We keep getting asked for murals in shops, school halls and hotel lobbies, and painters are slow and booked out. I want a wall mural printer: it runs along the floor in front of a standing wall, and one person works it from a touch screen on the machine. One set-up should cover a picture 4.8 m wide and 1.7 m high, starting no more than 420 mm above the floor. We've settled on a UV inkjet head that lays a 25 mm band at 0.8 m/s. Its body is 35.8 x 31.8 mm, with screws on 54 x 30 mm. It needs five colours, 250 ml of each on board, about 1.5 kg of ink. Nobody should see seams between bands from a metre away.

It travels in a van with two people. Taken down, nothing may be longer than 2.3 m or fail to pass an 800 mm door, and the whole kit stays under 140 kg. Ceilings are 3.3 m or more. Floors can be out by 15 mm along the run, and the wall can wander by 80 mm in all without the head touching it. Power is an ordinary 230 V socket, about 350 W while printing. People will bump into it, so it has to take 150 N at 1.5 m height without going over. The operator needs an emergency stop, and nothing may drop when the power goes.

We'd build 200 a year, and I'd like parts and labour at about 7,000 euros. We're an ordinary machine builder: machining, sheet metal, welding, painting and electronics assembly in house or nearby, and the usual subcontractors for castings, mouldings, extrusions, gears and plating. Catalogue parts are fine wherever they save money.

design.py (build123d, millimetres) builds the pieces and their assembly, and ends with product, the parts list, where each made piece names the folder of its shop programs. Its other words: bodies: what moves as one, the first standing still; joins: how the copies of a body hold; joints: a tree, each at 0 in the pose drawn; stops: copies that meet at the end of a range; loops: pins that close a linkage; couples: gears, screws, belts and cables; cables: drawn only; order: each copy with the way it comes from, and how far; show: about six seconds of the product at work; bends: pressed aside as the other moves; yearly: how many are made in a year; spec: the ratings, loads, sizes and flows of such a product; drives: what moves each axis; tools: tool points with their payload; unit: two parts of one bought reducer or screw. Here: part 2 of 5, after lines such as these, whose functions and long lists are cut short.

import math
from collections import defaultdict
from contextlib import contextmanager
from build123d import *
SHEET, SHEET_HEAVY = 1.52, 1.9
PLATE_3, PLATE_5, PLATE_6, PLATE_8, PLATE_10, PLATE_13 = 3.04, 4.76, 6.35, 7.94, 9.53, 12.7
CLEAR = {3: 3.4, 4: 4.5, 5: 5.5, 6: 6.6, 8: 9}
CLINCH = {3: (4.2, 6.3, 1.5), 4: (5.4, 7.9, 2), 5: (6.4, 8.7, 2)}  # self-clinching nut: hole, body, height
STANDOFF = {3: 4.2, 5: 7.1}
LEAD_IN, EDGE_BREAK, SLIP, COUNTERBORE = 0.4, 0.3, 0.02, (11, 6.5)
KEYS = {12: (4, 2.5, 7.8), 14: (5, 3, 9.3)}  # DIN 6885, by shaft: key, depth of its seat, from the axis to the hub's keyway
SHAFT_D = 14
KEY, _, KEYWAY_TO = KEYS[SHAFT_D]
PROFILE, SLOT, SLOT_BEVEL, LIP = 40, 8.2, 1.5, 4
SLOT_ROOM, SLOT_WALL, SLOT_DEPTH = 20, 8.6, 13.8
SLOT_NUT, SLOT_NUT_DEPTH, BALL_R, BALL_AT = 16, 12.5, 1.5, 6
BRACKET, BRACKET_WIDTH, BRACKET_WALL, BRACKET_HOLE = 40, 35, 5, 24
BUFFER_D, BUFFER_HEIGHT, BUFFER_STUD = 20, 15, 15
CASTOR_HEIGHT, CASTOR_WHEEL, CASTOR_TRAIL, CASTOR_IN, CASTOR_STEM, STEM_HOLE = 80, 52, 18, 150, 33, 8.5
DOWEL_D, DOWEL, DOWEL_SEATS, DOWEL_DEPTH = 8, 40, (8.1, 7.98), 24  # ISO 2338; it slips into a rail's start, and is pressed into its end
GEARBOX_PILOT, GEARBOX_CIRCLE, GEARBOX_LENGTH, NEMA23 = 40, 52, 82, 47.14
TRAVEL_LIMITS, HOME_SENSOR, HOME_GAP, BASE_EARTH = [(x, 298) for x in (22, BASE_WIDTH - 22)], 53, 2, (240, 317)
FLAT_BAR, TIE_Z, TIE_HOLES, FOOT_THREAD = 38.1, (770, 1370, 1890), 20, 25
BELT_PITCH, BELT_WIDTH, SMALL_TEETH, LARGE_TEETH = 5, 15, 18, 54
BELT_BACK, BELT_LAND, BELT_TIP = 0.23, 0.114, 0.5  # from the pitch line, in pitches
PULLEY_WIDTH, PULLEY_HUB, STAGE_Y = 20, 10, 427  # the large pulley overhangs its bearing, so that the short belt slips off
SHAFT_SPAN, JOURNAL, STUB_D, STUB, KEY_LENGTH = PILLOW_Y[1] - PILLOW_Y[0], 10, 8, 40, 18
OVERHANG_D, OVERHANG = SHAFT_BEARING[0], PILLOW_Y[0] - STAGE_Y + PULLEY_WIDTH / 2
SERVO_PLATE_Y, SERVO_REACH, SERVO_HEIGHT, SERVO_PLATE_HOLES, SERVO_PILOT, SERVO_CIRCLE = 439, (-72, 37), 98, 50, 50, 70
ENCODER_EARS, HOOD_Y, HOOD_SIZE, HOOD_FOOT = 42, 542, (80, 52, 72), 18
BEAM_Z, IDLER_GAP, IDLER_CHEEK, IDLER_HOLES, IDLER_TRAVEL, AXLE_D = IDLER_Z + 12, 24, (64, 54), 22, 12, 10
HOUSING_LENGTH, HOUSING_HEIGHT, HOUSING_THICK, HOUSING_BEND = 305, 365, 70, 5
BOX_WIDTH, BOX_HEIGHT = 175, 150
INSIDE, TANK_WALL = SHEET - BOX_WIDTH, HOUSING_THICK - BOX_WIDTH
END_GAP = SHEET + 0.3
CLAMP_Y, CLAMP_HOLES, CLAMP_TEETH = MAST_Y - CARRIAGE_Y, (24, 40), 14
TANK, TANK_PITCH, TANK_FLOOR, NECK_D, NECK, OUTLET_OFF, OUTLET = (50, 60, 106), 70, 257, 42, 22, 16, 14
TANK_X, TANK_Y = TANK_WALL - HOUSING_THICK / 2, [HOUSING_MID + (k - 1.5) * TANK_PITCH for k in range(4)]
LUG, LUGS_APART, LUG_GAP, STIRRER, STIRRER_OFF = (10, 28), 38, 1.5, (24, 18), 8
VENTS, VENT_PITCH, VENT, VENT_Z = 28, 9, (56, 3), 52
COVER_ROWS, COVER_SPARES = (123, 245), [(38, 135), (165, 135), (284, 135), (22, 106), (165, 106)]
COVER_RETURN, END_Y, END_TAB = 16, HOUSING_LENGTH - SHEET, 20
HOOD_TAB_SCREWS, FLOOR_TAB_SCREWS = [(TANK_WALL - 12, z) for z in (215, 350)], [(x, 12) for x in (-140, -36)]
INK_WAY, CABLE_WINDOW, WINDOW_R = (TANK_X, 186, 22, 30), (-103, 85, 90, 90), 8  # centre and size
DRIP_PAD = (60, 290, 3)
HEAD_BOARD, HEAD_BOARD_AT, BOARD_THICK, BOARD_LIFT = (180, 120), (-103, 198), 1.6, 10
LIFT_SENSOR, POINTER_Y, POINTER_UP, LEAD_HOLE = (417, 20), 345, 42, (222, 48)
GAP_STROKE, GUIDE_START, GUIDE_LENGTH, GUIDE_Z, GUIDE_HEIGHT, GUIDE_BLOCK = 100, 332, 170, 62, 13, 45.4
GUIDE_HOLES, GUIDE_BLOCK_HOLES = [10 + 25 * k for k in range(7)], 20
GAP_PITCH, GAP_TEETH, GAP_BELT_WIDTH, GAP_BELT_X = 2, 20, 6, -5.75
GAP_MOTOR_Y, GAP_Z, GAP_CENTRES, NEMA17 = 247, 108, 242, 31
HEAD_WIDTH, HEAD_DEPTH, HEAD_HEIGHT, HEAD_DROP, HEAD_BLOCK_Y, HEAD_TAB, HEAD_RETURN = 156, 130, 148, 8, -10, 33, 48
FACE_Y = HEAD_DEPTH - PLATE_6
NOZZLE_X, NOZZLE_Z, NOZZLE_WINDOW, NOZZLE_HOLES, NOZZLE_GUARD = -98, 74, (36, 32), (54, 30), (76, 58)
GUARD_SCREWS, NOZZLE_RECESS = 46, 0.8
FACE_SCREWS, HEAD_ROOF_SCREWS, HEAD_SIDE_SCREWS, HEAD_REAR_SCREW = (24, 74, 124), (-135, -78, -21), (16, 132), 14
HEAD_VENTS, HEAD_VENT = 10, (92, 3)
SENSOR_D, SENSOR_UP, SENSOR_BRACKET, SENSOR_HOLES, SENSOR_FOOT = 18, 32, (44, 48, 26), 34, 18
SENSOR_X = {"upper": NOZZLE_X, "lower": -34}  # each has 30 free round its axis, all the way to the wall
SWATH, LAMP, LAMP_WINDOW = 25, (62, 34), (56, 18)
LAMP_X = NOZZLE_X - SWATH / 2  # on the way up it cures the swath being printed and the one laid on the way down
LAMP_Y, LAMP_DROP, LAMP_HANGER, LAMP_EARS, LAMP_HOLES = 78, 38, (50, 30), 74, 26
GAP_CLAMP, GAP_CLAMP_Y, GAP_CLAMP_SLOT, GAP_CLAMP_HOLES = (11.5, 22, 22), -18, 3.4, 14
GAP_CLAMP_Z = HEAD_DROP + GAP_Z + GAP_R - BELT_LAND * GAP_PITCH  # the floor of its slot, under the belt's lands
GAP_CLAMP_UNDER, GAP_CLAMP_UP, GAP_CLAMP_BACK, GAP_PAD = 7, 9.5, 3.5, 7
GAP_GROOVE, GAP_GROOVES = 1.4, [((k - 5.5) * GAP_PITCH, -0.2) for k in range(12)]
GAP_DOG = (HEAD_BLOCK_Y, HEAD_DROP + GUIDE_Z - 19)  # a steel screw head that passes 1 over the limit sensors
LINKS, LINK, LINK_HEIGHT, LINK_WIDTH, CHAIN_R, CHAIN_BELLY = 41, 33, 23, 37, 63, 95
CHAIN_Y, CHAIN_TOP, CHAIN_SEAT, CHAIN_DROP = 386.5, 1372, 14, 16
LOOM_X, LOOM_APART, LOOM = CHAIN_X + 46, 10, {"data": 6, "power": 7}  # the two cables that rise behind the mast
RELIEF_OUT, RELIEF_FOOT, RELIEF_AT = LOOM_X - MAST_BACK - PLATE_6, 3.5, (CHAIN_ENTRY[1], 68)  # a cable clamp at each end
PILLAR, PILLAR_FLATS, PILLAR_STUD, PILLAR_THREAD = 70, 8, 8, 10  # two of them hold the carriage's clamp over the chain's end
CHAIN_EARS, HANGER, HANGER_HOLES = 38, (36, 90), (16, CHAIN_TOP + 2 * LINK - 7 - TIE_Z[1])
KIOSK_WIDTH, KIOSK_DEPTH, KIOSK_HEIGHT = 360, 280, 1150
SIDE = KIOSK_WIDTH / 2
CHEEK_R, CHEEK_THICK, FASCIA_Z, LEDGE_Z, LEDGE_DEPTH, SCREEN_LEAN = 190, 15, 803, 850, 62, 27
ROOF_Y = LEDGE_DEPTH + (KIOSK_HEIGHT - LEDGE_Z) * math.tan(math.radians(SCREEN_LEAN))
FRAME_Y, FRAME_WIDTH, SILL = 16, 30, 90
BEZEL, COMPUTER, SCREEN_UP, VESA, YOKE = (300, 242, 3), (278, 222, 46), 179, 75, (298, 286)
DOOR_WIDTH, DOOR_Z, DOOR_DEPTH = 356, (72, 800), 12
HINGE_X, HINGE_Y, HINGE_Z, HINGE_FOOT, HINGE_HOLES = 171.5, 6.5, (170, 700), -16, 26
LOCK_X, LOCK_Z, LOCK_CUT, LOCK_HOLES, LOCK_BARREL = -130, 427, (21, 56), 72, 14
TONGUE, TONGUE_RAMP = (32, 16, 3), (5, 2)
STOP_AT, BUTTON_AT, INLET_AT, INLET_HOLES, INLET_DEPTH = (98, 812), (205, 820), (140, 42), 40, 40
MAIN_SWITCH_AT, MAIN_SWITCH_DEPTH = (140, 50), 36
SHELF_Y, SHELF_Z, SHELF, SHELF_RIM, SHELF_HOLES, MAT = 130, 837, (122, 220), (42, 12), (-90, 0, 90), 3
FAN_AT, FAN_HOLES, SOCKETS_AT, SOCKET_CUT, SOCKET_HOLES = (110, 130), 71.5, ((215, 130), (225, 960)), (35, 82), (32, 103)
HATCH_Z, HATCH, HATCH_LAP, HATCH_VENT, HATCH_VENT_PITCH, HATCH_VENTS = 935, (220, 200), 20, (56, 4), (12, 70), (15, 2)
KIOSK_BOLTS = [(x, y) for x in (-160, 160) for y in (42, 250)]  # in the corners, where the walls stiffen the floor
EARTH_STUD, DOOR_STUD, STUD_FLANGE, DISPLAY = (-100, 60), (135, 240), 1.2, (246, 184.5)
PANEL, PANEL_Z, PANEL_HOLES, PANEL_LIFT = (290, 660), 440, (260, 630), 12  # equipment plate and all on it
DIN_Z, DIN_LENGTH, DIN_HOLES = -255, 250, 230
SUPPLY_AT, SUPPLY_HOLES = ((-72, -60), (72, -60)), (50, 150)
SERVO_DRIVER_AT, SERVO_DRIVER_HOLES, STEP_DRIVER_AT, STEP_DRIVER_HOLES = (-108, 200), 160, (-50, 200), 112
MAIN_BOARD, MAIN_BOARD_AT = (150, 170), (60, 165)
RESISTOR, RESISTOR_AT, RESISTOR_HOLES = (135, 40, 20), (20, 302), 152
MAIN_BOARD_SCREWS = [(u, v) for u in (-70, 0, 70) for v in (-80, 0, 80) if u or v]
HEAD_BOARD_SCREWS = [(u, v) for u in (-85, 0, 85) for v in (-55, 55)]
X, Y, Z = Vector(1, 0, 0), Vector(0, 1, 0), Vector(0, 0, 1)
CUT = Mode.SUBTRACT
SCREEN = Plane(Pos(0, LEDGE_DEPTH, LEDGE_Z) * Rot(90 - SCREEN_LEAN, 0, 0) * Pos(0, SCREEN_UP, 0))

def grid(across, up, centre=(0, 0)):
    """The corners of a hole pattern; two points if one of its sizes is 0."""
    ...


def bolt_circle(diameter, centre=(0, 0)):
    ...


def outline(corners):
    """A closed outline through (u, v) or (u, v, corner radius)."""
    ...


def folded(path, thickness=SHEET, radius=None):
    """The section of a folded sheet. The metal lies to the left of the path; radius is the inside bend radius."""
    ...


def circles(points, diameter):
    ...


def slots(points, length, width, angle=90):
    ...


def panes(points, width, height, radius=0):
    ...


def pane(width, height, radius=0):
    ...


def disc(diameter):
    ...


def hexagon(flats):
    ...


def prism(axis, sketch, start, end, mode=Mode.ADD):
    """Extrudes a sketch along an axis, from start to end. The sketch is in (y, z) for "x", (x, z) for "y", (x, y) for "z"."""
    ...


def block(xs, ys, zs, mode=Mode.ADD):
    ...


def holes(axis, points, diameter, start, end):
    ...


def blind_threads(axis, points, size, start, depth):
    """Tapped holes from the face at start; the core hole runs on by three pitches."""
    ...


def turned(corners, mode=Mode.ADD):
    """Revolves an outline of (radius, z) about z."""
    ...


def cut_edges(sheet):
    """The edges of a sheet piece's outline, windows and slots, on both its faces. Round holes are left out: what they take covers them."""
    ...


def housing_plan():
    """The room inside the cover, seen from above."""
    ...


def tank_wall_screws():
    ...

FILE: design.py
def make_drip_pad():
    """Soaks up what is spilt or weeps from the tanks"""
    with BuildPart() as pad:
        extrude(pane(*DRIP_PAD[:2], 4), DRIP_PAD[2])
    return pad.part


def make_tank_hood(brushed=True):
    """Back wall and lid of the tank housing, with two tabs for the carriage's end."""
    root = END_Y - 2 * SHEET - 1
    with BuildPart() as hood:
        path = [(TANK_WALL + 20, BOX_HEIGHT + SHEET), (TANK_WALL, BOX_HEIGHT + SHEET), (TANK_WALL, HOUSING_HEIGHT), (INSIDE, HOUSING_HEIGHT)]
        prism("y", folded(path), END_GAP, HOUSING_LENGTH - END_GAP)
        prism("z", housing_plan(), BOX_HEIGHT, HOUSING_HEIGHT, Mode.INTERSECT)
        block((TANK_WALL - SHEET, TANK_WALL), (root, HOUSING_LENGTH), (HOOD_TAB_SCREWS[0][1] - 10, HOOD_TAB_SCREWS[1][1] + 10), CUT)
        for _, z in HOOD_TAB_SCREWS:
            prism("z", folded([(TANK_WALL, root), (TANK_WALL, END_Y), (TANK_WALL - END_TAB, END_Y)]), z - 8, z + 8)
        holes("y", HOOD_TAB_SCREWS, CLINCH[4][0], END_Y - SHEET, END_Y)
        holes("z", [(TANK_X, y) for y in TANK_Y], NECK_D + 1, HOUSING_HEIGHT - SHEET, HOUSING_HEIGHT)
        holes("z", tank_wall_screws(), CLEAR[4], BOX_HEIGHT, BOX_HEIGHT + SHEET)
        holes("x", [(y, COVER_ROWS[1]) for y in TANK_Y[::3]], CLEAR[4], TANK_WALL, TANK_WALL - SHEET)
        if brushed:
            chamfer(cut_edges(hood), EDGE_BREAK)  # broken by brushing
    return hood.part


def make_tank_shelf():
    """The tanks stand on it with their outlets through it"""
    back, low = TANK_WALL - SHEET, COVER_ROWS[1] - 9
    with BuildPart() as shelf:
        prism("y", folded([(back, low), (back, TANK_FLOOR), (INSIDE, TANK_FLOOR), (INSIDE, low)]), 10, HOUSING_LENGTH - 10)
        holes("x", [(y, COVER_ROWS[1]) for y in TANK_Y], CLINCH[4][0], INSIDE, INSIDE + SHEET)
        holes("x", [(y, COVER_ROWS[1]) for y in TANK_Y[::3]], CLINCH[4][0], back, back - SHEET)
        holes("z", [(TANK_X, y - OUTLET_OFF) for y in TANK_Y], 10.4, TANK_FLOOR, TANK_FLOOR - SHEET)
    return shelf.part


def make_board(size, screw_holes):
    with BuildPart() as board:
        extrude(pane(*size), BOARD_THICK)
        with Locations(*screw_holes):
            Hole(1.6)
    return board.part


def make_head_board():
    return make_board(HEAD_BOARD, HEAD_BOARD_SCREWS)


def make_main_board():
    return make_board(MAIN_BOARD, MAIN_BOARD_SCREWS)


# ================================================================ head box
def guide_block_screws():
    return grid(GUIDE_BLOCK_HOLES, GUIDE_BLOCK_HOLES, (HEAD_BLOCK_Y, GUIDE_Z + HEAD_DROP))


def gap_clamp_screws():
    return grid(GAP_CLAMP_HOLES, 0, (GAP_CLAMP_Y, GAP_CLAMP_Z + GAP_CLAMP_UP))


def make_slide_plate():
    low, high, tab = SHEET, HEAD_HEIGHT - SHEET, (GAP_DOG[1] - 7, GAP_CLAMP_Z + 18)
    with BuildPart() as plate:
        prism("x", outline([(0, low), (FACE_Y, low), (FACE_Y, high), (0, high), (0, tab[1], 3), (-HEAD_TAB, tab[1], 4), (-HEAD_TAB, tab[0], 4),
                            (0, tab[0], 3)]), 0, -PLATE_6)
        prism("x", panes([(FACE_Y / 2, HEAD_HEIGHT / 2)], 70, 96, 12), 0, -PLATE_6, CUT)  # lightening
        holes("x", guide_block_screws() + gap_clamp_screws(), CLEAR[3], 0, -PLATE_6)
        holes("x", [GAP_DOG], 4, 0, -PLATE_6)
        blind_threads("y", [(-PLATE_6 / 2, z) for z in FACE_SCREWS], 3, FACE_Y, -8)
        blind_threads("z", [(-PLATE_6 / 2, HEAD_REAR_SCREW)], 3, low, 8)
        blind_threads("z", [(-PLATE_6 / 2, HEAD_REAR_SCREW)], 3, high, -8)
    return plate.part


def make_face_plate():
    """Faces the wall and carries the print head"""
    low, high, left = SHEET, HEAD_HEIGHT - SHEET, SHEET - HEAD_WIDTH
    middle = FACE_Y + PLATE_6 / 2
    with BuildPart() as plate:
        prism("y", outline([(left, low, 2), (2, low), (2, high), (left, high, 2)]), FACE_Y, HEAD_DEPTH)
        prism("y", panes([(NOZZLE_X, NOZZLE_Z)], *NOZZLE_WINDOW, 4), FACE_Y, HEAD_DEPTH, CUT)
        holes("y", grid(*NOZZLE_HOLES, (NOZZLE_X, NOZZLE_Z)) + grid(0, GUARD_SCREWS, (NOZZLE_X, NOZZLE_Z)), 3, FACE_Y, HEAD_DEPTH)
        with Locations(*[Plane((-PLATE_6 / 2, HEAD_DEPTH, z), z_dir=Y) for z in FACE_SCREWS]):
            CounterSinkHole(CLEAR[3] / 2, 3.36, counter_sink_angle=90)
        blind_threads("z", [(x, middle) for x in HEAD_ROOF_SCREWS], 3, low, 8)
        blind_threads("z", [(x, middle) for x in HEAD_ROOF_SCREWS], 3, high, -8)
        blind_threads("x", [(middle, z) for z in HEAD_SIDE_SCREWS], 3, left, 8)
    return plate.part


def make_nozzle_guard():
    """Stands just proud of the nozzles"""
    with BuildPart() as guard:
        extrude(pane(*NOZZLE_GUARD, 3), PLATE_3)
        extrude(pane(NOZZLE_WINDOW[0] + 1, NOZZLE_WINDOW[1] + 1, 4), PLATE_3, mode=CUT)
        with Locations((0, 0, PLATE_3)), GridLocations(0, GUARD_SCREWS, 1, 2):
            CounterSinkHole(CLEAR[3] / 2, 3.36, counter_sink_angle=90)
    return guard.part


def head_roof_screws():
    return [(x, FACE_Y + PLATE_6 / 2) for x in HEAD_ROOF_SCREWS] + [(-PLATE_6 / 2, HEAD_REAR_SCREW)]


def sensor_feet(which):
    return grid(SENSOR_HOLES, 0, (SENSOR_X[which], SENSOR_FOOT))


def lamp_ears():
    return grid(LAMP_EARS, 0, (LAMP_X, LAMP_Y))


def make_head_cover():
    side, relief = (-HEAD_WIDTH, SHEET - HEAD_WIDTH), 2 * SHEET + 1
    with BuildPart() as cover:
        prism("y", folded([(2, HEAD_HEIGHT), (-HEAD_WIDTH, HEAD_HEIGHT), (-HEAD_WIDTH, 0), (2, 0)]), 0, HEAD_DEPTH)
        block((-HEAD_WIDTH, relief - HEAD_WIDTH), (0, relief), (0, HEAD_HEIGHT), CUT)
        prism("z", folded([(-HEAD_WIDTH, relief), (-HEAD_WIDTH, 0), (HEAD_RETURN - HEAD_WIDTH, 0)]), relief, HEAD_HEIGHT - relief)
        with BuildSketch(Plane.YZ.offset(-HEAD_WIDTH)):
            with Locations((HEAD_DEPTH / 2, HEAD_HEIGHT / 2)), GridLocations(VENT_PITCH, 0, HEAD_VENTS, 1):
                SlotOverall(*HEAD_VENT, rotation=90)
        extrude(amount=SHEET, mode=CUT)
        holes("x", [(FACE_Y + PLATE_6 / 2, z) for z in HEAD_SIDE_SCREWS], CLEAR[3], *side)
        holes("z", head_roof_screws(), CLEAR[3], 0, HEAD_HEIGHT)
        holes("z", sensor_feet("upper"), CLINCH[3][0], HEAD_HEIGHT - SHEET, HEAD_HEIGHT)
        holes("z", sensor_feet("lower") + lamp_ears(), CLINCH[3][0], 0, SHEET)
    return cover.part


def make_sensor_bracket():
    width, height, foot = SENSOR_BRACKET
    with BuildPart() as bracket:
        prism("x", folded([(0, height), (0, 0), (foot, 0)], PLATE_3, 4), -width / 2, width / 2)
        fillet(bracket.edges().filter_by(Axis.Y).group_by(Axis.Z)[-1], 10)
        holes("y", [(0, SENSOR_UP)], SENSOR_D + 0.5, 0, PLATE_3)
        holes("z", grid(SENSOR_HOLES, 0, (0, SENSOR_FOOT)), CLEAR[3], 0, PLATE_3)
    return bracket.part


def make_lamp_hanger():
    leg, ear, length = LAMP_HANGER[0] / 2, LAMP_EARS / 2 + 7, LAMP_HANGER[1]
    with BuildPart() as hanger:
        prism("y", folded([(-ear, -SHEET), (-leg, -SHEET), (-leg, -LAMP_DROP), (leg, -LAMP_DROP), (leg, -SHEET), (ear, -SHEET)]), -length / 2,
              length / 2)
        holes("z", grid(LAMP_EARS, 0), CLEAR[3], 0, -SHEET)
        holes("z", grid(LAMP_HOLES, 0), CLEAR[3], -LAMP_DROP, SHEET - LAMP_DROP)
    return hanger.part


def make_gap_belt_clamp():
    """The belt's teeth lie in the grooves of the slot, and a set screw holds them there through a pad"""
    thick, length, height = GAP_CLAMP
    with BuildPart() as clamp:
        block((0, thick), (-length / 2, length / 2), (-GAP_CLAMP_UNDER, height - GAP_CLAMP_UNDER))
        block((GAP_CLAMP_BACK, thick), (-length / 2, length / 2), (0, GAP_CLAMP_SLOT), CUT)
        holes("x", GAP_GROOVES, GAP_GROOVE, GAP_CLAMP_BACK, thick)
        holes("z", [(GUIDE_HEIGHT + GAP_BELT_X, 0)], 4, GAP_CLAMP_SLOT, height)
        holes("x", grid(GAP_CLAMP_HOLES, 0, (0, GAP_CLAMP_UP)), 3, 0, thick)
    return clamp.part


def make_gap_belt_pad():
    with BuildPart() as pad:
        extrude(pane(GAP_PAD, GAP_CLAMP[1], 1), SHEET_HEAVY)
    return pad.part


# ================================================================ kiosk
def hatch_screws():
    return grid(HATCH[0] + HATCH_LAP, HATCH[1] + HATCH_LAP, (0, HATCH_Z))


def socket_screws():
    return [point for centre in SOCKETS_AT for point in grid(*SOCKET_HOLES, centre)]


def panel_screws():
    return grid(*PANEL_HOLES, (0, PANEL_Z))


def shelf_screws():
    return [(SHELF_Y + y, SHELF_Z - 12) for y in SHELF_HOLES]


def hinge_screws():
    return [point for z in HINGE_Z for point in grid(0, HINGE_HOLES, (HINGE_X + HINGE_FOOT, z))]


def make_kiosk_shell(brushed=True):
    """Back, both sides with their cheeks, and the door frame, from one blank."""
    left, right, back = (-SIDE, SHEET - SIDE), (SIDE - SHEET, SIDE), (KIOSK_DEPTH - SHEET, KIOSK_DEPTH)
    jamb, root = SIDE - FRAME_WIDTH, FRAME_Y + 2 * SHEET + 1
    with BuildPart() as shell:
        prism("z", folded([(jamb, FRAME_Y), (SIDE, FRAME_Y), (SIDE, KIOSK_DEPTH), (-SIDE, KIOSK_DEPTH), (-SIDE, FRAME_Y), (-jamb, FRAME_Y)]), 0,
              KIOSK_HEIGHT)
        block((-SIDE, SIDE), (0, root), (FASCIA_Z - 2, FASCIA_Z), CUT)
        block((-SIDE, SIDE), (0, ROOF_Y), (FASCIA_Z, KIOSK_HEIGHT), CUT)
        for wall in (left, right):
            prism("x", outline([(0, FASCIA_Z), (ROOF_Y, FASCIA_Z), (ROOF_Y, KIOSK_HEIGHT), (0, KIOSK_HEIGHT, CHEEK_R)]), *wall)
        holes("x", [STOP_AT], 22.3, *left)  # IEC 60947 22 mm
        holes("x", [BUTTON_AT], 16.3, *left)
        prism("x", panes([INLET_AT], 28, 20.5, 2), *left, CUT)  # IEC 60320 C14
        holes("x", grid(INLET_HOLES, 0, INLET_AT), CLINCH[3][0], *left)
        # Right side and back: main switch, fan, two size 16B sockets, hatch, studs
        holes("x", [MAIN_SWITCH_AT], 22.3, *right)
        holes("x", [FAN_AT], 76, *right)
        holes("x", grid(FAN_HOLES, FAN_HOLES, FAN_AT), CLEAR[4], *right)
        prism("x", panes(SOCKETS_AT, *SOCKET_CUT, 2), *right, CUT)
        holes("x", socket_screws(), CLINCH[4][0], *right)
        holes("x", shelf_screws(), CLINCH[5][0], *right)
        prism("y", panes([(0, HATCH_Z)], *HATCH, 8), *back, CUT)
        holes("y", hatch_screws(), CLINCH[4][0], *back)
        holes("y", panel_screws(), STANDOFF[5], *back)
        holes("y", [EARTH_STUD], 5, *back)
        holes("y", hinge_screws(), CLEAR[4], FRAME_Y, FRAME_Y + SHEET)
        if brushed:
            chamfer(cut_edges(shell), EDGE_BREAK)  # broken by brushing
    return shell.part


def make_kiosk_floor():
    wall, jamb, front, back = SIDE - SHEET, SIDE - FRAME_WIDTH, FRAME_Y + 3 * PLATE_3, KIOSK_DEPTH - SHEET
    with BuildPart() as floor:
        prism("z", outline([(-wall, front), (wall, front), (wall, back, 2), (-wall, back, 2)]), 0, PLATE_3)
        prism("x", folded([(FRAME_Y, SILL), (FRAME_Y, 0), (front, 0)], PLATE_3), -jamb, jamb)
        holes("z", KIOSK_BOLTS, CLEAR[8], 0, PLATE_3)
    return floor.part


def make_screen_desk():
    """Roof, screen panel, ledge and fascia."""
    half = SIDE - CHEEK_THICK
    with BuildPart() as desk:
        prism("x", folded([(KIOSK_DEPTH - SHEET, KIOSK_HEIGHT), (ROOF_Y, KIOSK_HEIGHT), (LEDGE_DEPTH, LEDGE_Z), (0, LEDGE_Z), (0, FASCIA_Z),
                           (FRAME_Y, FASCIA_Z)]), -half, half)
        extrude(SCREEN * pane(COMPUTER[0] + 1, COMPUTER[1] + 1, 2), -SHEET, mode=CUT)
    return desk.part


def make_inner_cheek(brushed=True):
    lap = 12
    with BuildPart() as cheek:
        prism("x", outline([(0, FASCIA_Z), (LEDGE_DEPTH, FASCIA_Z), (ROOF_Y + lap, KIOSK_HEIGHT - lap), (KIOSK_DEPTH - SHEET, KIOSK_HEIGHT - lap),
                            (KIOSK_DEPTH - SHEET, KIOSK_HEIGHT), (0, KIOSK_HEIGHT, CHEEK_R)]), -SHEET / 2, SHEET / 2)
        if brushed:
            chamfer(cut_edges(cheek), EDGE_BREAK)  # broken by brushing
    return cheek.part


def make_cheek_strip():
    half = CHEEK_THICK / 2 - SHEET
    with BuildPart() as strip:
        prism("x", folded([(KIOSK_DEPTH - 2 * SHEET, KIOSK_HEIGHT), (0, KIOSK_HEIGHT), (0, FASCIA_Z)], radius=CHEEK_R - SHEET), -half, half)
    return strip.part


def make_door():
    half, (low, high), relief = DOOR_WIDTH / 2, DOOR_Z, 2 * SHEET + 0.3
    with BuildPart() as door:
        prism("z", folded([(-half, DOOR_DEPTH), (-half, 0), (half, 0), (half, DOOR_DEPTH)]), low + relief, high - relief)
        prism("x", folded([(DOOR_DEPTH, high), (0, high), (0, low), (DOOR_DEPTH, low)]), relief - half, half - relief)
        prism("y", panes([(LOCK_X, LOCK_Z)], *LOCK_CUT, 2), 0, SHEET, CUT)
        holes("y", grid(0, LOCK_HOLES, (LOCK_X, LOCK_Z)), CLEAR[4], 0, SHEET)
    return door.part

def make_service_hatch(brushed=True):
    """Lets the fan's air out, and gives a way to the screen's screws"""
    with BuildPart() as hatch:
        with BuildSketch():
            RectangleRounded(HATCH[0] + 2 * HATCH_LAP, HATCH[1] + 2 * HATCH_LAP, 6)
            with GridLocations(*HATCH_VENT_PITCH, *HATCH_VENTS):
                SlotOverall(*HATCH_VENT, rotation=90, mode=CUT)
            with GridLocations(HATCH[0] + HATCH_LAP, HATCH[1] + HATCH_LAP, 2, 2):
                Circle(CLEAR[4] / 2, mode=CUT)
        extrude(amount=SHEET)
        if brushed:
            chamfer(cut_edges(hatch), EDGE_BREAK)  # broken by brushing
    return hatch.part


def make_screen_yoke():
    """Lies on the computer's VESA 75 holes; a jack screw at each end squeezes the desk against the bezel"""
    with BuildPart() as yoke:
        extrude(pane(YOKE[0], FLAT_BAR), PLATE_6)
        holes("z", grid(VESA, 0), CLEAR[4], 0, PLATE_6)
        holes("z", grid(YOKE[1], 0), 6, 0, PLATE_6)
    return yoke.part


def main_board_holes():
    return [(MAIN_BOARD_AT[0] + u, MAIN_BOARD_AT[1] + v) for u, v in MAIN_BOARD_SCREWS]


def driver_screws():
    return grid(0, SERVO_DRIVER_HOLES, SERVO_DRIVER_AT) + grid(0, STEP_DRIVER_HOLES, STEP_DRIVER_AT) + grid(RESISTOR_HOLES, 0, RESISTOR_AT)


def supply_screws():
    return [point for centre in SUPPLY_AT for point in grid(*SUPPLY_HOLES, centre)]


def make_equipment_plate():
    with BuildPart() as plate:
        extrude(pane(*PANEL, 6), -SHEET_HEAVY)
        holes("z", grid(*PANEL_HOLES), CLEAR[5], 0, -SHEET_HEAVY)
        holes("z", supply_screws(), CLEAR[4], 0, -SHEET_HEAVY)
        holes("z", main_board_holes(), STANDOFF[3], 0, -SHEET_HEAVY)
        holes("z", driver_screws() + grid(DIN_HOLES, 0, (0, DIN_Z)), CLINCH[4][0], 0, -SHEET_HEAVY)
    return plate.part


def make_side_shelf():
    """It hangs on three screws, and the heels of its two gussets bear on the kiosk."""
    reach, half, (deep, shallow), relief = SHELF[0], SHELF[1] / 2, SHELF_RIM, 2 * SHEET + 0.3
    with BuildPart() as shelf:
        prism("x", folded([(half, -deep), (half, 0), (-half, 0), (-half, -deep)]), relief, reach)
        prism("y", outline([(relief, -deep), (reach, -deep), (reach, -shallow)]), -half, half, CUT)
        for side in (-1, 1):
            block((0, relief), (side * half, side * (half - SHEET)), (-deep, -shallow))
        prism("y", folded([(reach, 0), (0, 0), (0, -deep)]), relief - half, half - relief)
        holes("x", [(y - SHELF_Y, z - SHELF_Z) for y, z in shelf_screws()], CLEAR[5], 0, SHEET)
    return shelf.part


def make_shelf_mat():
    with BuildPart() as mat:
        extrude(pane(SHELF[0] - 4, SHELF[1] - 6, 4), MAT)
    return mat.part


# ================================================================ standard parts
HEADS = {  # head diameter, head height, key
    "Cap": {3: (5.5, 3, 2.5), 4: (7, 4, 3), 5: (8.5, 5, 4), 6: (10, 6, 5), 8: (13, 8, 6)},
    "Button": {3: (5.7, 1.65, 2), 4: (7.6, 2.2, 2.5), 5: (9.5, 2.75, 3), 6: (10.5, 3.3, 4), 8: (14, 4.4, 5)},
    "Sunk": {3: (6.72, 1.86, 2), 5: (11.2, 3.1, 3)},
    "Set": {3: (3, 0, 1.5), 4: (4, 0, 2), 5: (5, 0, 2.5), 6: (6, 0, 3)},
}
WASHERS = {3: (3.2, 7, 0.5), 6: (6.4, 12, 1.6), 8: (8.4, 16, 1.6)}
STANDARD = {"Cap": "ISO4762", "Button": "ISO7380", "Sunk": "ISO10642", "Set": "ISO4026", "Hex": "ISO4017"}


def make_screw(kind, size, length):
    across, height, key = HEADS[kind][size]
    rim, shank = across / 2, size / 2
    head = {"Cap": [(shank, 0), (rim, 0), (rim, height), (0, height)],
            "Button": [(shank, 0), (rim, 0), (rim, 0.3 * height), (0.7 * key, height), (0, height)],
            "Sunk": [(shank, -height), (rim, 0), (0, 0)],
            "Set": [(shank, 0), (0, 0)]}[kind]
    with BuildPart() as screw:
        turned([(0, -length), (0.8 * shank, -length), (shank, 0.2 * shank - length), *head])
        prism("z", hexagon(key), head[-1][1], head[-1][1] - 0.4 * size, CUT)
    return screw.part


def make_hex_screw(size, length, flats, height):
    with BuildPart() as screw:
        turned([(0, -length), (0.4 * size, -length), (size / 2, 0.1 * size - length), (size / 2, 0), (0, 0)])
        extrude(hexagon(flats), height)
    return screw.part


def make_nut(size, flats, height):
    with BuildPart() as nut:
        extrude(hexagon(flats), height)
        Hole(size / 2)
    return nut.part


def make_ring(bore, outside, height):
    with BuildPart() as ring:
        extrude(disc(outside), height)
        Hole(bore / 2)
    return ring.part


def make_clinch_nut(size):
    shank, across, height = CLINCH[size]
    with BuildPart() as nut:
        extrude(disc(across), height)
        extrude(disc(shank), -0.9)
        Hole(size / 2)
    return nut.part


def make_stud(length):
    with BuildPart() as stud:
        extrude(disc(5), length)
    return stud.part


def make_dowel():
    with BuildPart() as dowel:
        extrude(disc(DOWEL_D), DOWEL)
        chamfer(dowel.edges().filter_by(GeomType.CIRCLE), DOWEL_D / 10)
    return dowel.part


def make_weld_stud():
    with BuildPart() as stud:
        extrude(disc(5), 10)
        extrude(disc(9), STUD_FLANGE)
    return stud.part


def make_ring_lug():
    with BuildPart() as lug:
        extrude(disc(10), 1)
        block((-2.5, 2.5), (0, 16), (0, 1))
        block((-2.5, 2.5), (9, 16), (0, 4))
        Hole(2.65)
    return lug.part


def make_slot_nut(size):
    """z = 0 is the profile's face. Its sprung ball bears on the slot's floor, so that it stays where it is put; the spring is left out"""
    half = [(3.9, -SLOT_BEVEL), (3.9, -LIP), (9.6, -LIP), (9.6, -8.3), (5.4, -SLOT_NUT_DEPTH)]
    with BuildPart() as nut:
        prism("x", outline(half + [(-y, z) for y, z in reversed(half)]), -SLOT_NUT / 2, SLOT_NUT / 2)
        Hole(size / 2)
        with Locations((BALL_AT, 0, BALL_R - SLOT_DEPTH)):
            Sphere(BALL_R)
    return nut.part


def make_corner_bracket():
    half = BRACKET_WIDTH / 2
    with BuildPart() as bracket:
        prism("y", outline([(0, 0), (BRACKET, 0), (BRACKET, BRACKET_WALL), (BRACKET_WALL, BRACKET), (0, BRACKET)]), -half, half)
        block((BRACKET_WALL, BRACKET), (3 - half, half - 3), (BRACKET_WALL, BRACKET), CUT)
        holes("z", [(BRACKET_HOLE, 0)], CLEAR[6], 0, BRACKET_WALL)
        holes("x", [(0, BRACKET_HOLE)], CLEAR[6], 0, BRACKET_WALL)
    return bracket.part


def make_castor_fork():
    """z = 0 is the rail's underside, at the floor's highest place. By its hexagon the stem screws 1.4 further in, or 20 out."""
    axle = CASTOR_WHEEL / 2 - CASTOR_HEIGHT
    with BuildPart() as fork:
        prism("y", outline([(-17, -22), (CASTOR_TRAIL - 8, axle - 8, 6), (CASTOR_TRAIL + 9, axle - 8, 6), (CASTOR_TRAIL + 6, -22)]), -14, 14)
        block((-20, 40), (-11.5, 11.5), (-24.5, -CASTOR_HEIGHT), CUT)
        turned([(0, -22), (19, -22), (20, -18), (19, -14), (12, -12), (4, -12), (4, CASTOR_STEM), (0, CASTOR_STEM)])
        prism("z", hexagon(13), -7, -12)
        prism("y", outline([(20, -22), (20, -24.5), (40, -27), (58, -38), (58, -35), (40, -24)]), -9, 9)
        prism("y", circles([(CASTOR_TRAIL, axle)], 7.9), -17, 17)
    return fork.part


def make_castor_wheel():
    with BuildPart() as wheel:
        turned([(4, -11.3), (8, -11.3), (10, -7), (18, -7), (19, -10), (CASTOR_WHEEL / 2, -10, 4), (CASTOR_WHEEL / 2, 10, 4), (19, 10), (18, 7),
                (10, 7), (8, 11.3), (4, 11.3)])
    return wheel.part


def make_buffer():
    with BuildPart() as buffer:
        turned([(0, -BUFFER_STUD), (3, -BUFFER_STUD), (3, 0), (BUFFER_D / 2, 0), (BUFFER_D / 2, BUFFER_HEIGHT, 1), (0, BUFFER_HEIGHT)])
    return buffer.part


def make_shaft_key(size):
    with BuildPart() as key:
        prism("x", slots([(0, 0)], KEY_LENGTH, size), 0, size)
    return key.part


# ================================================================ belts, pulleys and chain
def make_belt(teeth, other_teeth, centres, pitch, width):
    """A closed toothed belt round a pulley at the origin and another on +x. Teeth are trapezoids"""
    first, second = teeth * pitch / math.tau, other_teeth * pitch / math.tau
    tilt = math.asin((first - second) / centres)
    wrap, run = first * (math.pi / 2 + tilt), centres * math.cos(tilt)
    half = wrap + run + second * (math.pi / 2 - tilt)

    def point(along, inward):
        """On the lower half, counted from the far side of the first pulley."""
        if along > wrap + run:
            turn = (half - along) / second
            return centres + (second - inward) * math.cos(turn), (inward - second) * math.sin(turn)
        turn, straight = min(along, wrap) / first, max(along - wrap, 0)
        return (inward - first) * math.cos(turn) + straight * math.cos(tilt), (inward - first) * math.sin(turn) + straight * math.sin(tilt)

    count, back = round(half / pitch), -BELT_BACK * pitch
    form = [(-0.3, BELT_LAND), (-0.13, BELT_TIP), (0.13, BELT_TIP), (0.3, BELT_LAND)]
    lower = [point((k + shift) * half / count, depth * pitch) for k in range(count + 1) for shift, depth in form][2:-2]
    (x0, y0), (x1, y1) = point(wrap, back), point(wrap + run, back)
    with BuildPart() as belt:
        with BuildLine(mode=Mode.PRIVATE) as rim:
            ThreePointArc((x0, -y0), point(0, back), (x0, y0))
            Line((x0, y0), (x1, y1))
            ThreePointArc((x1, y1), point(half, back), (x1, -y1))
            Line((x1, -y1), (x0, -y0))
        extrude(Face(rim.wire(), [Wire.make_polygon(lower + [(x, -y) for x, y in reversed(lower)])]).moved(Pos(0, 0, -width / 2)), width, dir=Z,
                clean=False)
    return belt.part


def pulley_body(teeth, pitch, width, flange, first_groove=0):
    """The toothed rim, with two flanges of that thickness or none."""
    tip = teeth * pitch / math.tau - BELT_LAND * pitch
    with BuildSketch(mode=Mode.PRIVATE) as rim:
        Circle(tip)
        with PolarLocations(tip, teeth, first_groove):
            SlotOverall(0.86 * pitch, 0.66 * pitch, mode=CUT)
    prism("z", rim.sketch, -width / 2, width / 2)
    if flange:
        for side in (-1, 1):
            prism("z", disc(2 * tip + 4), side * width / 2, side * (width / 2 - flange))


def make_lift_pulley(teeth=SMALL_TEETH, hub=26, bore=SHAFT_D, flange=1.5, first_groove=0):
    end, (key, _, keyway) = PULLEY_WIDTH / 2 + PULLEY_HUB, KEYS[bore]
    with BuildPart() as pulley:
        pulley_body(teeth, BELT_PITCH, PULLEY_WIDTH, flange, first_groove)
        prism("z", disc(hub), PULLEY_WIDTH / 2, end)
        Hole(bore / 2)
        block((0, keyway), (-key / 2, key / 2), (-end, end), CUT)
        holes("y", [(0, end - PULLEY_HUB / 2)], 5, 0, hub)
    return pulley.part


def make_large_pulley():
    """It has no flanges: the short belt is hung on the small pulley, which guides it, and slid on from the side"""
    return make_lift_pulley(LARGE_TEETH, 38, OVERHANG_D, flange=0, first_groove=90)


def make_idler_wheel():
    with BuildPart() as idler:
        pulley_body(SMALL_TEETH, BELT_PITCH, PULLEY_WIDTH, 1.5)
        Hole(7)
    return idler.part


def make_idler_hub():
    with BuildPart() as hub:
        half, side = IDLER_GAP / 2, PULLEY_WIDTH / 2 + 0.05
        turned([(AXLE_D / 2, -half), (8, -half), (8, -side), (6.98, -side), (6.98, side), (8, side), (8, half), (AXLE_D / 2, half)])
    return hub.part


def make_lift_belt_clamp():
    """z = 0 lies on the belt's lands."""
    with BuildPart() as clamp:
        extrude(pane(34, CLAMP_TEETH * BELT_PITCH), 6)
        prism("x", slots([((k - (CLAMP_TEETH - 1) / 2) * BELT_PITCH, 0) for k in range(CLAMP_TEETH)], 0.86 * BELT_PITCH, 0.66 * BELT_PITCH), -17,
              17, CUT)
        holes("z", grid(*CLAMP_HOLES), CLEAR[4], 0, 6)
    return clamp.part


def make_gap_pulley():
    with BuildPart() as pulley:
        pulley_body(GAP_TEETH, GAP_PITCH, 8.5, 0.8)
        prism("z", disc(16), 4.25, 10.25)
        Hole(2.5)
        holes("y", [(0, 7.25)], 3, 0, 8)
    return pulley.part


def make_gap_idler_wheel():
    with BuildPart() as idler:
        pulley_body(GAP_TEETH, GAP_PITCH, 8.5, 0.8)
        Hole(2.8)
    return idler.part


def make_gap_idler_hub():
    with BuildPart() as hub:
        turned([(1.55, GAP_BELT_X), (3.5, GAP_BELT_X), (3.5, -4.3), (2.78, -4.3), (2.78, 4.3), (3.5, 4.3), (3.5, 4.75), (1.55, 4.75)])
    return hub.part


def link_cheeks(x, inner, outer):
    """A pair of round-ended side plates from the link's middle to the pin at x."""
    for side in (-1, 1):
        prism("y", circles([(x, 0)], LINK_HEIGHT), side * inner, side * outer)
        block((x, LINK / 2), (side * inner, side * outer), (-LINK_HEIGHT / 2, LINK_HEIGHT / 2))


def link_frame(start, end):
    prism("x", pane(LINK_WIDTH, LINK_HEIGHT), start, end)
    prism("x", pane(25, 18), start, end, CUT)


def link_eyes():
    link_cheeks(0, 15.6, LINK_WIDTH / 2)
    holes("y", [(0, 0)], 8, -LINK_WIDTH, LINK_WIDTH)


def link_pegs():
    link_cheeks(LINK, 12.5, 15.4)
    for side in (-1, 1):
        prism("y", circles([(LINK, 0)], 7.7), side * 15.4, side * 18)


def make_chain_link():
    with BuildPart() as link:
        link_frame(12, LINK - 12)
        link_eyes()
        link_pegs()
    return link.part


def make_chain_anchor():
    """The fixed end: a half link on a foot, whose two tongues keep the first link straight."""
    with BuildPart() as anchor:
        link_frame(-2, LINK - 12)
        link_pegs()
        for side in (-1, 1):
            block((-2, LINK + 20), (-LINK_WIDTH / 2, LINK_WIDTH / 2), (side * LINK_HEIGHT / 2, side * CHAIN_SEAT))
        holes("z", grid(0, HANGER_HOLES[0], (7, 0)), CLEAR[4], 0, CHAIN_SEAT)
        holes("z", grid(0, HANGER_HOLES[0], (7, 0)), 8.4, 0, -CHAIN_SEAT)
    return anchor.part


def make_chain_flange():
    """The moving end: a half link on a flange."""
    with BuildPart() as flange:
        link_eyes()
        prism("x", pane(LINK_WIDTH, CHAIN_EARS + 10, 3), 12, CHAIN_DROP)
        block((CHAIN_DROP, LINK), (-LINK_WIDTH, LINK_WIDTH), (-LINK_HEIGHT, LINK_HEIGHT), CUT)
        prism("x", pane(25, 18), 12, CHAIN_DROP, CUT)
        holes("x", grid(0, CHAIN_EARS), CLEAR[4], 12, CHAIN_DROP)
    return flange.part


def make_cable_clamp():
    with BuildPart() as clamp:
        extrude(pane(24, 34, 3), RELIEF_FOOT)
        prism("y", outline([(-12, 0), (12, 0), (12, RELIEF_OUT + 7, 5), (-12, RELIEF_OUT + 7, 5)]), -4, 4)
        for point, diameter in zip(grid(LOOM_APART, 0, (0, RELIEF_OUT)), LOOM.values()):
            holes("y", [point], diameter, -4, 4)
        holes("z", grid(0, TIE_HOLES), CLEAR[5], 0, RELIEF_FOOT)
    return clamp.part


def make_clamp_pillar():
    with BuildPart() as pillar:
        extrude(hexagon(PILLAR_FLATS), PILLAR)
        extrude(disc(5), -PILLAR_STUD)
        holes("z", [(0, 0)], 5, PILLAR - PILLAR_THREAD, PILLAR)
    return pillar.part


def make_edge_grommet(width, height):
    """Lines a window in sheet metal that lies on z = 0."""
    with BuildPart() as grommet:
        prism("z", pane(width + 4, height + 4, WINDOW_R + 2), -1, SHEET + 1)
        prism("z", pane(width + 6, height + 6), 0, SHEET, CUT)
        prism("z", pane(width, height, WINDOW_R), 0, SHEET)
        prism("z", pane(width - 2, height - 2, WINDOW_R - 1), -1, SHEET + 1, CUT)
    return grommet.part


# ================================================================ motors and guides; shafts point along +z from the flange at z = 0
def motor_section(frame, corner):
    half = frame / 2
    with BuildSketch(mode=Mode.PRIVATE) as sketch:
        Rectangle(frame, frame)
        with GridLocations(frame, frame, 2, 2):
            RectangleRounded(2 * corner, 2 * corner, min(corner, half) / 2, mode=CUT)
    return sketch.sketch


def motor_shaft(diameter, length, rotor, depth):
    """A shaft with the rotor that runs in the case."""
    prism("z", disc(diameter - 0.02), -13, length)
    prism("z", disc(rotor - 0.1), -12.05, 0.05 - depth)


def motor_bore(diameter, rotor, depth):
    prism("z", disc(diameter + 0.06), -12, 5, CUT)
    prism("z", disc(rotor), -12, -depth, CUT)


SERVO_SOCKETS = (105, 137)


def make_lift_servo():
    with BuildPart() as case:
        prism("z", pane(60, 60, 4), 0, -8)
        prism("z", motor_section(60, 11), -8, -124)
        prism("z", motor_section(56, 10), -124, -150)
        prism("z", disc(SERVO_PILOT - 0.04), 0, 3)
        prism("y", panes([(0, -z) for z in SERVO_SOCKETS], 22, 18, 3), 26, 42)
        motor_bore(SHAFT_D, 30, 120)
        holes("z", bolt_circle(SERVO_CIRCLE), CLEAR[5], 0, -8)
    return case.part


def make_lift_rotor():
    with BuildPart() as rotor:
        motor_shaft(SHAFT_D, 30, 30, 120)
        prism("x", slots([(0, 19)], 20, KEY), 4, 9)
    return rotor.part


def make_travel_motor():
    with BuildPart() as case:
        prism("z", pane(57, 57, 4), 0, -5)
        prism("z", motor_section(57, 10), -5, -80)
        prism("z", motor_section(55, 10), -80, -100)
        prism("z", disc(38.06), 0, 1.6)
        prism("y", panes([(0, -80)], 22, 26, 3), 26, 36)
        motor_bore(8, 34, 74)
        holes("z", grid(NEMA23, NEMA23), CLEAR[4], 0, -5)
    return case.part


def make_travel_rotor():
    with BuildPart() as rotor:
        motor_shaft(8, 21, 34, 74)
        block((3.5, 5), (-4, 4), (5, 21), CUT)
    return rotor.part


def make_gearbox_case():
    with BuildPart() as case:
        prism("z", disc(60), 0, 22 - GEARBOX_LENGTH)
        prism("z", pane(60, 60, 4), 22 - GEARBOX_LENGTH, -GEARBOX_LENGTH)
        prism("z", disc(GEARBOX_PILOT - 0.04), 0, 3)
        motor_bore(SHAFT_D, 42, 50)
        turned([(0, -50), (6, -50), (6, -56), (13, -56), (13, -76), (5, -76), (5, -80), (19.05, -80), (19.05, -GEARBOX_LENGTH),
                (0, -GEARBOX_LENGTH)], CUT)
        holes("z", bolt_circle(GEARBOX_CIRCLE), 5, 0, -11.5)
        holes("z", grid(NEMA23, NEMA23), 4, -GEARBOX_LENGTH, 10 - GEARBOX_LENGTH)
    return case.part


def make_gearbox_carrier():
    with BuildPart() as carrier:
        motor_shaft(SHAFT_D, 35, 42, 50)
        prism("x", slots([(0, 21)], 25, KEY), 4, 9)
        prism("z", disc(12.2), -36, -50, CUT)
    return carrier.part


def make_gearbox_sun():
    with BuildPart() as sun:
        turned([(0, -37), (5.97, -37), (5.97, -56.05), (12.95, -56.05), (12.95, -75.95), (4, -75.95), (4, -60), (0, -60)])
        block((3.5, 5), (-4, 4), (-60, -75.95))
    return sun.part


def make_gap_motor():
    with BuildPart() as case:
        extrude(pane(42.3, 42.3), -40)
        chamfer(case.edges().filter_by(Axis.Z), 4)
        extrude(disc(22), 2)
        block((-8, 8), (-21, -27), (-28, -38))
        motor_bore(5, 22, 34)
        holes("z", grid(NEMA17, NEMA17), 3, 0, -5.5)
    return case.part


def make_gap_rotor():
    with BuildPart() as rotor:
        motor_shaft(5, 24, 22, 34)
        block((-3, 3), (2, 3), (8, 24), CUT)
    return rotor.part


def make_encoder_case():
    """z = 0 is the seat of its spring tether."""
    with BuildPart() as case:
        extrude(slots([(0, 0)], ENCODER_EARS + 7, 14, 0), 1)
        turned([(4.5, 0), (15, 0), (15, 4), (17.5, 4), (17.5, 28), (7, 28), (7, 25), (12, 25), (12, 8), (4.5, 8)])
        Hole(4.5)
        holes("z", grid(ENCODER_EARS, 0), CLEAR[3], 0, 1)
    return case.part


def make_encoder_hub():
    with BuildPart() as hub:
        turned([(4, 8.05), (11.95, 8.05), (11.95, 24.95), (6.97, 24.95), (6.97, 28.5), (9, 28.5), (9, 35.5), (4, 35.5)])
        holes("y", [(0, 32)], 3, 0, 9)
    return hub.part


def guide_section(play):
    half = [(6 + play, 0), (6 + play, 4.5 + play), (5 + play, 5.5), (6 + play, 6.5 - play), (6 + play, 8 + play)]
    return outline(half + [(-y, z) for y, z in reversed(half)])


def make_guide_rail():
    with BuildPart() as rail:
        prism("x", guide_section(0), 0, GUIDE_LENGTH)
        with Locations(*[(x, 0, 8) for x in GUIDE_HOLES]):
            CounterBoreHole(1.75, 3, 4.5)
    return rail.part


def make_guide_block():
    with BuildPart() as slider:
        block((-16.2, 16.2), (-13.5, 13.5), (3, GUIDE_HEIGHT))
        block((-GUIDE_BLOCK / 2, GUIDE_BLOCK / 2), (-13.2, 13.2), (3, GUIDE_HEIGHT - 0.5))
        prism("x", guide_section(0.02), -GUIDE_BLOCK, GUIDE_BLOCK, CUT)
        holes("z", grid(GUIDE_BLOCK_HOLES, GUIDE_BLOCK_HOLES), 3, GUIDE_HEIGHT, GUIDE_HEIGHT - 4)
    return slider.part


# ================================================================ sensors, ink and lamp
def make_home_sensor():
    with BuildPart() as sensor:
        extrude(disc(12), -HOME_SENSOR)
    return sensor.part


def make_gap_limit():
    with BuildPart() as switch:
        block((-4, 4), (-6, 17), (0, 8))
        Hole(1.6)
    return switch.part


def make_wall_sensor():
    with BuildPart() as sensor:
        turned([(0, 14), (SENSOR_D / 2, 14), (SENSOR_D / 2, -30), (8.2, -30), (8.2, -52), (3, -54), (3, -58), (0, -58)])
    return sensor.part


def make_laser_pointer():
    with BuildPart() as pointer:
        turned([(0, -8), (2, -8), (2, 0), (3.9, 0), (3.9, 36), (0, 36)])
        prism("y", circles([(0, POINTER_UP)], 18), -16, 14)
        prism("y", circles([(0, POINTER_UP)], 12), -22, 24)
    return pointer.part


def make_ink_tank():
    width, length, height = TANK
    with BuildPart() as tank:
        extrude(pane(width, length, 6), height)
        prism("z", disc(NECK_D), height, height + NECK)
        prism("z", circles([(0, -OUTLET_OFF)], 10), 0, -6)
        prism("z", circles([(0, -OUTLET_OFF)], 8), -6, -OUTLET)
        prism("z", pane(width - 3, length - 3, 4.5), 1.5, height - 1.5, CUT)
        prism("z", disc(NECK_D - 6), height - 2, height + 22, CUT)
        holes("z", [(0, -OUTLET_OFF)], 2.4, 2, -OUTLET)
    return tank.part


def make_white_tank():
    with BuildPart() as tank:
        add(make_ink_tank())
        prism("z", circles([(0, STIRRER_OFF)], STIRRER[0]), 0, -STIRRER[1])
    return tank.part


def make_tank_cap():
    """z = 0 seats on the tank's neck; the pinhole lets air in."""
    with BuildPart() as cap:
        turned([(0.5, 0), (NECK_D / 2, 0), (NECK_D / 2, -18), (27, -18), (27, -15), (26, -15), (26, 3, 2), (0.5, 3)])
        with PolarLocations(26, 18), Locations((0, 0, -6)):
            Box(1.6, 3, 16, mode=CUT)
    return cap.part


def make_tank_strap():
    with BuildPart() as strap:
        half, reach = TANK[0] / 2, TANK[1] / 2
        prism("z", outline([(-half - 1.2, -reach - SHEET - 1.2), (half + 1.2, -reach - SHEET - 1.2), (half + 1.2, reach + 1.2, 7.2),
                            (-half - 1.2, reach + 1.2, 7.2)]), -2.4, 2.4)
        prism("z", outline([(-half, -reach - SHEET), (half, -reach - SHEET), (half, reach, 6), (-half, reach, 6)]), -2.4, 2.4, CUT)
    return strap.part


INK_PORTS = [(8, 9 * k) for k in range(-2, 3)]


def make_print_head():
    """z = 0 is its flange on the back of the face plate."""
    with BuildPart() as head:
        extrude(pane(NOZZLE_WINDOW[0] - 0.2, NOZZLE_WINDOW[1] - 0.2, 4), PLATE_6 + PLATE_3 - NOZZLE_RECESS)
        extrude(pane(64, 48, 3), -3)
        extrude(pane(44, 48, 2), -30)
        prism("z", circles(INK_PORTS, 3), -30, -38)
        block((-20, -14), (-18, 18), (-30, -35))
        holes("z", grid(*NOZZLE_HOLES), CLEAR[3], 0, -3)
    return head.part


def make_ink_damper():
    with BuildPart() as damper:
        prism("y", panes([(4, -17)], 26, 34, 4), -4, 4)
        prism("z", circles([(8, 0)], 7), -34, -42)
        holes("z", [(0, 0)], 2.96, 0, -9)
    return damper.part


def make_uv_lamp():
    """z = 0 is its top; it shines along +y."""
    wall, middle = LAMP[0] / 2, -LAMP[1] / 2
    with BuildPart() as lamp:
        prism("y", panes([(0, middle)], *LAMP, 2), -62, 46)
        prism("y", panes([(0, middle)], *LAMP_WINDOW, 1), 44, 46, CUT)
        prism("y", circles([(-8, middle)], 28), -62, -60, CUT)
        for side in (-1, 1):
            prism("x", slots([(y, middle) for y in range(10, 36, 5)], 22, 2.5), side * (wall - 2), side * wall, CUT)
        holes("z", grid(LAMP_HOLES, 0), 3, 0, -8)
    return lamp.part


# ================================================================ bought parts of the kiosk; z = 0 is the face they are fixed to
def make_panel_computer():
    with BuildPart() as computer:
        extrude(pane(*BEZEL[:2], 4), BEZEL[2])
        prism("z", pane(DISPLAY[0] + 2.4, DISPLAY[1] + 2.4), 1, BEZEL[2], CUT)
        extrude(pane(*COMPUTER[:2], 3), -COMPUTER[2])
        holes("z", grid(VESA, VESA), 4, -COMPUTER[2], 9 - COMPUTER[2])
    return computer.part


def make_touch_glass():
    with BuildPart() as glass:
        prism("z", pane(*DISPLAY), 1, BEZEL[2] - 0.5)
    return glass.part


def make_stop_switch():
    with BuildPart() as switch:
        turned([(0, -44), (10, -44), (10, -16), (11, -16), (11, 2), (15, 2), (15, 14), (7, 14), (7, 2), (0, 2)])
    return switch.part


def make_stop_button():
    with BuildPart() as button:
        turned([(0, 7), (7, 7), (7, 19), (20, 19), (20, 29, 5), (0, 32)])
    return button.part


def make_stop_guard():
    with BuildPart() as guard:
        turned([(11.15, 0), (36, 0, 3), (40, 36), (37, 36), (33.5, 2), (11.15, 2)])
        prism("x", panes([(0, 36)], 42, 48, 10), -45, 45, CUT)
    return guard.part


def make_power_button():
    with BuildPart() as button:
        turned([(0, -28), (7, -28), (7, -14), (8, -14), (8, 0), (10, 0), (9, 2.5), (6.5, 2.5), (6.5, 3.5), (0, 3.5)])
    return button.part


def make_main_switch():
    with BuildPart() as switch:
        turned([(0, -MAIN_SWITCH_DEPTH), (10, -MAIN_SWITCH_DEPTH), (10, -16), (11, -16), (11, 0), (15, 0), (15, 8, 2), (0, 8)])
        prism("z", pane(7, 28, 3), 8, 22)
    return switch.part


def make_mains_inlet():
    with BuildPart() as inlet:
        extrude(pane(50, 23, 8), 3)
        extrude(pane(27.4, 19.8, 2), -INLET_DEPTH)
        prism("z", outline([(-12.2, -8), (12.2, -8), (12.2, 3), (7, 8), (-7, 8), (-12.2, 3)]), 3, -14, CUT)
        prism("z", panes([(-7, -2), (7, -2), (0, 2)], 2, 4), -14, -1)
        holes("z", grid(INLET_HOLES, 0), CLEAR[3], 0, 3)
    return inlet.part


def make_fan():
    with BuildPart() as fan:
        extrude(pane(80, 80, 4), 25)
        Hole(38)
        prism("z", disc(32), 2, 25)
        with Locations((0, 0, 24)), PolarLocations(27, 4):
            Box(26, 3, 2)
        with Locations((0, 0, 12)), PolarLocations(25, 7):
            Box(22, 18, 1, rotation=(40, 0, 0))
        holes("z", grid(FAN_HOLES, FAN_HOLES), 4, 0, 25)
    return fan.part


def make_fan_guard():
    with BuildPart() as guard:
        with BuildSketch():
            for radius in range(39, 4, -6):
                Circle(radius)
                Circle(radius - 1.6, mode=CUT)
            for angle in (45, -45):
                Rectangle(FAN_HOLES * math.sqrt(2), 2, rotation=angle)
            with GridLocations(FAN_HOLES, FAN_HOLES, 2, 2):
                Circle(4.5)
                Circle(CLEAR[4] / 2, mode=CUT)
        extrude(amount=1.6)
    return guard.part


def make_multipole_socket():
    with BuildPart() as socket:
        extrude(pane(43, 113, 4), 4)
        extrude(pane(43, 93, 4), 28)
        extrude(pane(34, 80, 2), -14)
        prism("z", pane(34, 80, 2), 14, 28, CUT)
        for side in (-1, 1):
            prism("x", panes(grid(56, 0, (0, 30)), 14, 34, 5), side * 21.5, side * 24)
        holes("z", grid(*SOCKET_HOLES), CLEAR[4], 0, 4)
    return socket.part


def make_multipole_plug():
    """Its gland points along +x."""
    with BuildPart() as plug:
        prism("x", outline([(-46.5, 28), (46.5, 28), (42, 90, 8), (-42, 90, 8)]), -21.5, 21.5)
        prism("z", pane(34, 80, 2), 14.5, 28)
        prism("x", circles([(0, 68)], 30), 21.5, 42)
    return plug.part


def make_power_supply():
    with BuildPart() as supply:
        extrude(pane(115, 215), 30)
        block((-52, 52), (-107.5, -92), (14, 30), CUT)
        prism("z", panes([(9.5 * k, -100) for k in range(-5, 5)], 1.2, 14), 14, 24)
        prism("z", slots([(18 + 7 * k, 50) for k in range(-3, 4)], 46, 4), 29, 30, CUT)
        holes("z", grid(*SUPPLY_HOLES), 4, 0, 6)
    return supply.part


def make_terminal_cover():
    """Clips over a supply's terminal strip; each wire goes in through a hole of its own"""
    with BuildPart() as cover:
        block((-52, 52), (-109, -92), (10, 26))
        block((-52, 52), (-107.5, -92), (10, 24), CUT)
        holes("z", [(9.5 * (k - 4.5), -100) for k in range(9)], 6, 24, 26)
    return cover.part


def make_braking_resistor():
    length, width, height = RESISTOR
    with BuildPart() as resistor:
        extrude(pane(RESISTOR_HOLES + 13, width, 2), 3)
        extrude(pane(length, width), height)
        prism("x", panes([(6 * k, height) for k in range(-2, 3)], 3, 3), -length / 2, length / 2, CUT)
        holes("z", grid(RESISTOR_HOLES, 0), CLEAR[4], 0, 3)
    return resistor.part


def make_driver(width, height, depth, screws):
    with BuildPart() as driver:
        extrude(pane(width, screws + 12, 2), 3)
        extrude(pane(width, height), depth)
        prism("x", panes([(0, z) for z in range(12, depth - 10, 9)], height, 5), -width / 2, 7 - width / 2, CUT)
        prism("z", panes(grid(0, height / 2, (4, 0)), 12, 0.4 * height), depth, depth + 12)
        holes("z", grid(0, screws), CLEAR[4], 0, 3)
    return driver.part


def make_servo_driver():
    return make_driver(44, 146, 130, SERVO_DRIVER_HOLES)


def make_stepper_driver():
    return make_driver(34, 100, 76, STEP_DRIVER_HOLES)


def make_din_rail():
    """EN 60715, 35 x 7.5."""
    half = [(13.5, 0), (13.5, 6.5), (17.5, 6.5), (17.5, 7.5), (12.5, 7.5), (12.5, 1)]
    with BuildPart() as rail:
        prism("x", outline(half + [(-y, z) for y, z in reversed(half)]), -DIN_LENGTH / 2, DIN_LENGTH / 2)
        holes("z", grid(DIN_HOLES, 0), CLEAR[4], 0, 1)
    return rail.part


def make_din_device(width, height, shoulder, depth):
    with BuildPart() as device:
        prism("z", pane(width, height), 3.5, shoulder)
        prism("z", pane(width, 0.55 * height), shoulder, depth)
        prism("z", pane(width - 6, 8), depth, depth + 6)
        block((-width, width), (-16, 16), (0, 7.5), CUT)
        block((-width, width), (-17.5, 17.5), (6.5, 7.5), CUT)
    return device.part


def make_breaker():
    return make_din_device(36, 82, 52, 74)


def make_contactor():
    return make_din_device(45, 78, 66, 92)


def make_safety_relay():
    return make_din_device(22.5, 84, 92, 115)


def make_terminal_block():
    return make_din_device(32, 52, 36, 42)


def make_hinge_leaf():
    """Welded into the door's corner; z is the pin."""
    corner = HINGE_Y - SHEET
    with BuildPart() as leaf:
        for side in (-1, 1):
            prism("z", outline([(-4, -corner), (corner, -corner, 2), (corner, 4), (-4, 4, 3)]), side * 10.1, side * 20)
        prism("z", disc(3.9), -11, 11)
    return leaf.part


def make_hinge_hook():
    seat = FRAME_Y - HINGE_Y
    with BuildPart() as hook:
        prism("z", slots([(HINGE_FOOT / 2, 0)], 7 - HINGE_FOOT, 7, 0), -10, 10)
        block((HINGE_FOOT - 4.5, HINGE_FOOT + 4.5), (-3.5, seat), (-18, 18))
        Hole(2)
        holes("y", grid(0, HINGE_HOLES, (HINGE_FOOT, 0)), 4, seat, seat - 9)
    return hook.part

def make_lock_case():
    with BuildPart() as case:
        extrude(pane(30, 94, 11), 7)
        chamfer(case.edges().group_by(Axis.Z)[-1], 1.5)
        extrude(pane(LOCK_CUT[0] - 0.6, LOCK_CUT[1] - 0.6, 2), -FRAME_Y - SHEET + 0.1)
        prism("z", panes([(0, 10)], 21, 50, 5), 6, 7, CUT)
        prism("z", panes([(0, 10)], 18, 47, 4), 6, 8.5)
        prism("z", circles([(0, -26)], 15), 7, 9)
        prism("z", panes([(0, -26)], 2, 8), 6, 9, CUT)
        holes("z", [(0, LOCK_BARREL)], 10, -20, -8)
        holes("z", [(0, LOCK_BARREL)], 14, -8, 0)
        holes("z", grid(0, LOCK_HOLES), 4, 0, 5.6)
    return case.part


def make_lock_barrel():
    seat = -FRAME_Y - SHEET
    with BuildPart() as barrel:
        turned([(0, -0.05), (6.97, -0.05), (6.97, -7.95), (4.97, -7.95), (4.97, seat), (0, seat)])
        prism("z", pane(6, 6), seat, seat - 2.8)
        holes("z", [(0, 0)], 4, seat - 3, seat + 7)
    return barrel.part


def make_lock_tongue():
    """The ramp round its blade meets the frame first, and draws the door in onto its bumpers."""
    (reach, width, thick), (run, rise) = TONGUE, TONGUE_RAMP
    blade = lambda inset: slots([(width / 4 - reach / 2, 0)], reach + width / 2 - 2 * inset, width - 2 * inset, 0)
    with BuildPart() as tongue:
        prism("z", blade(0), -thick, -rise)
        loft([Pos(0, 0, -rise) * blade(0), blade(run)], ruled=True)
        extrude(disc(width - 2), -thick)
        extrude(pane(6, 6), -thick, mode=CUT)
    return tongue.part
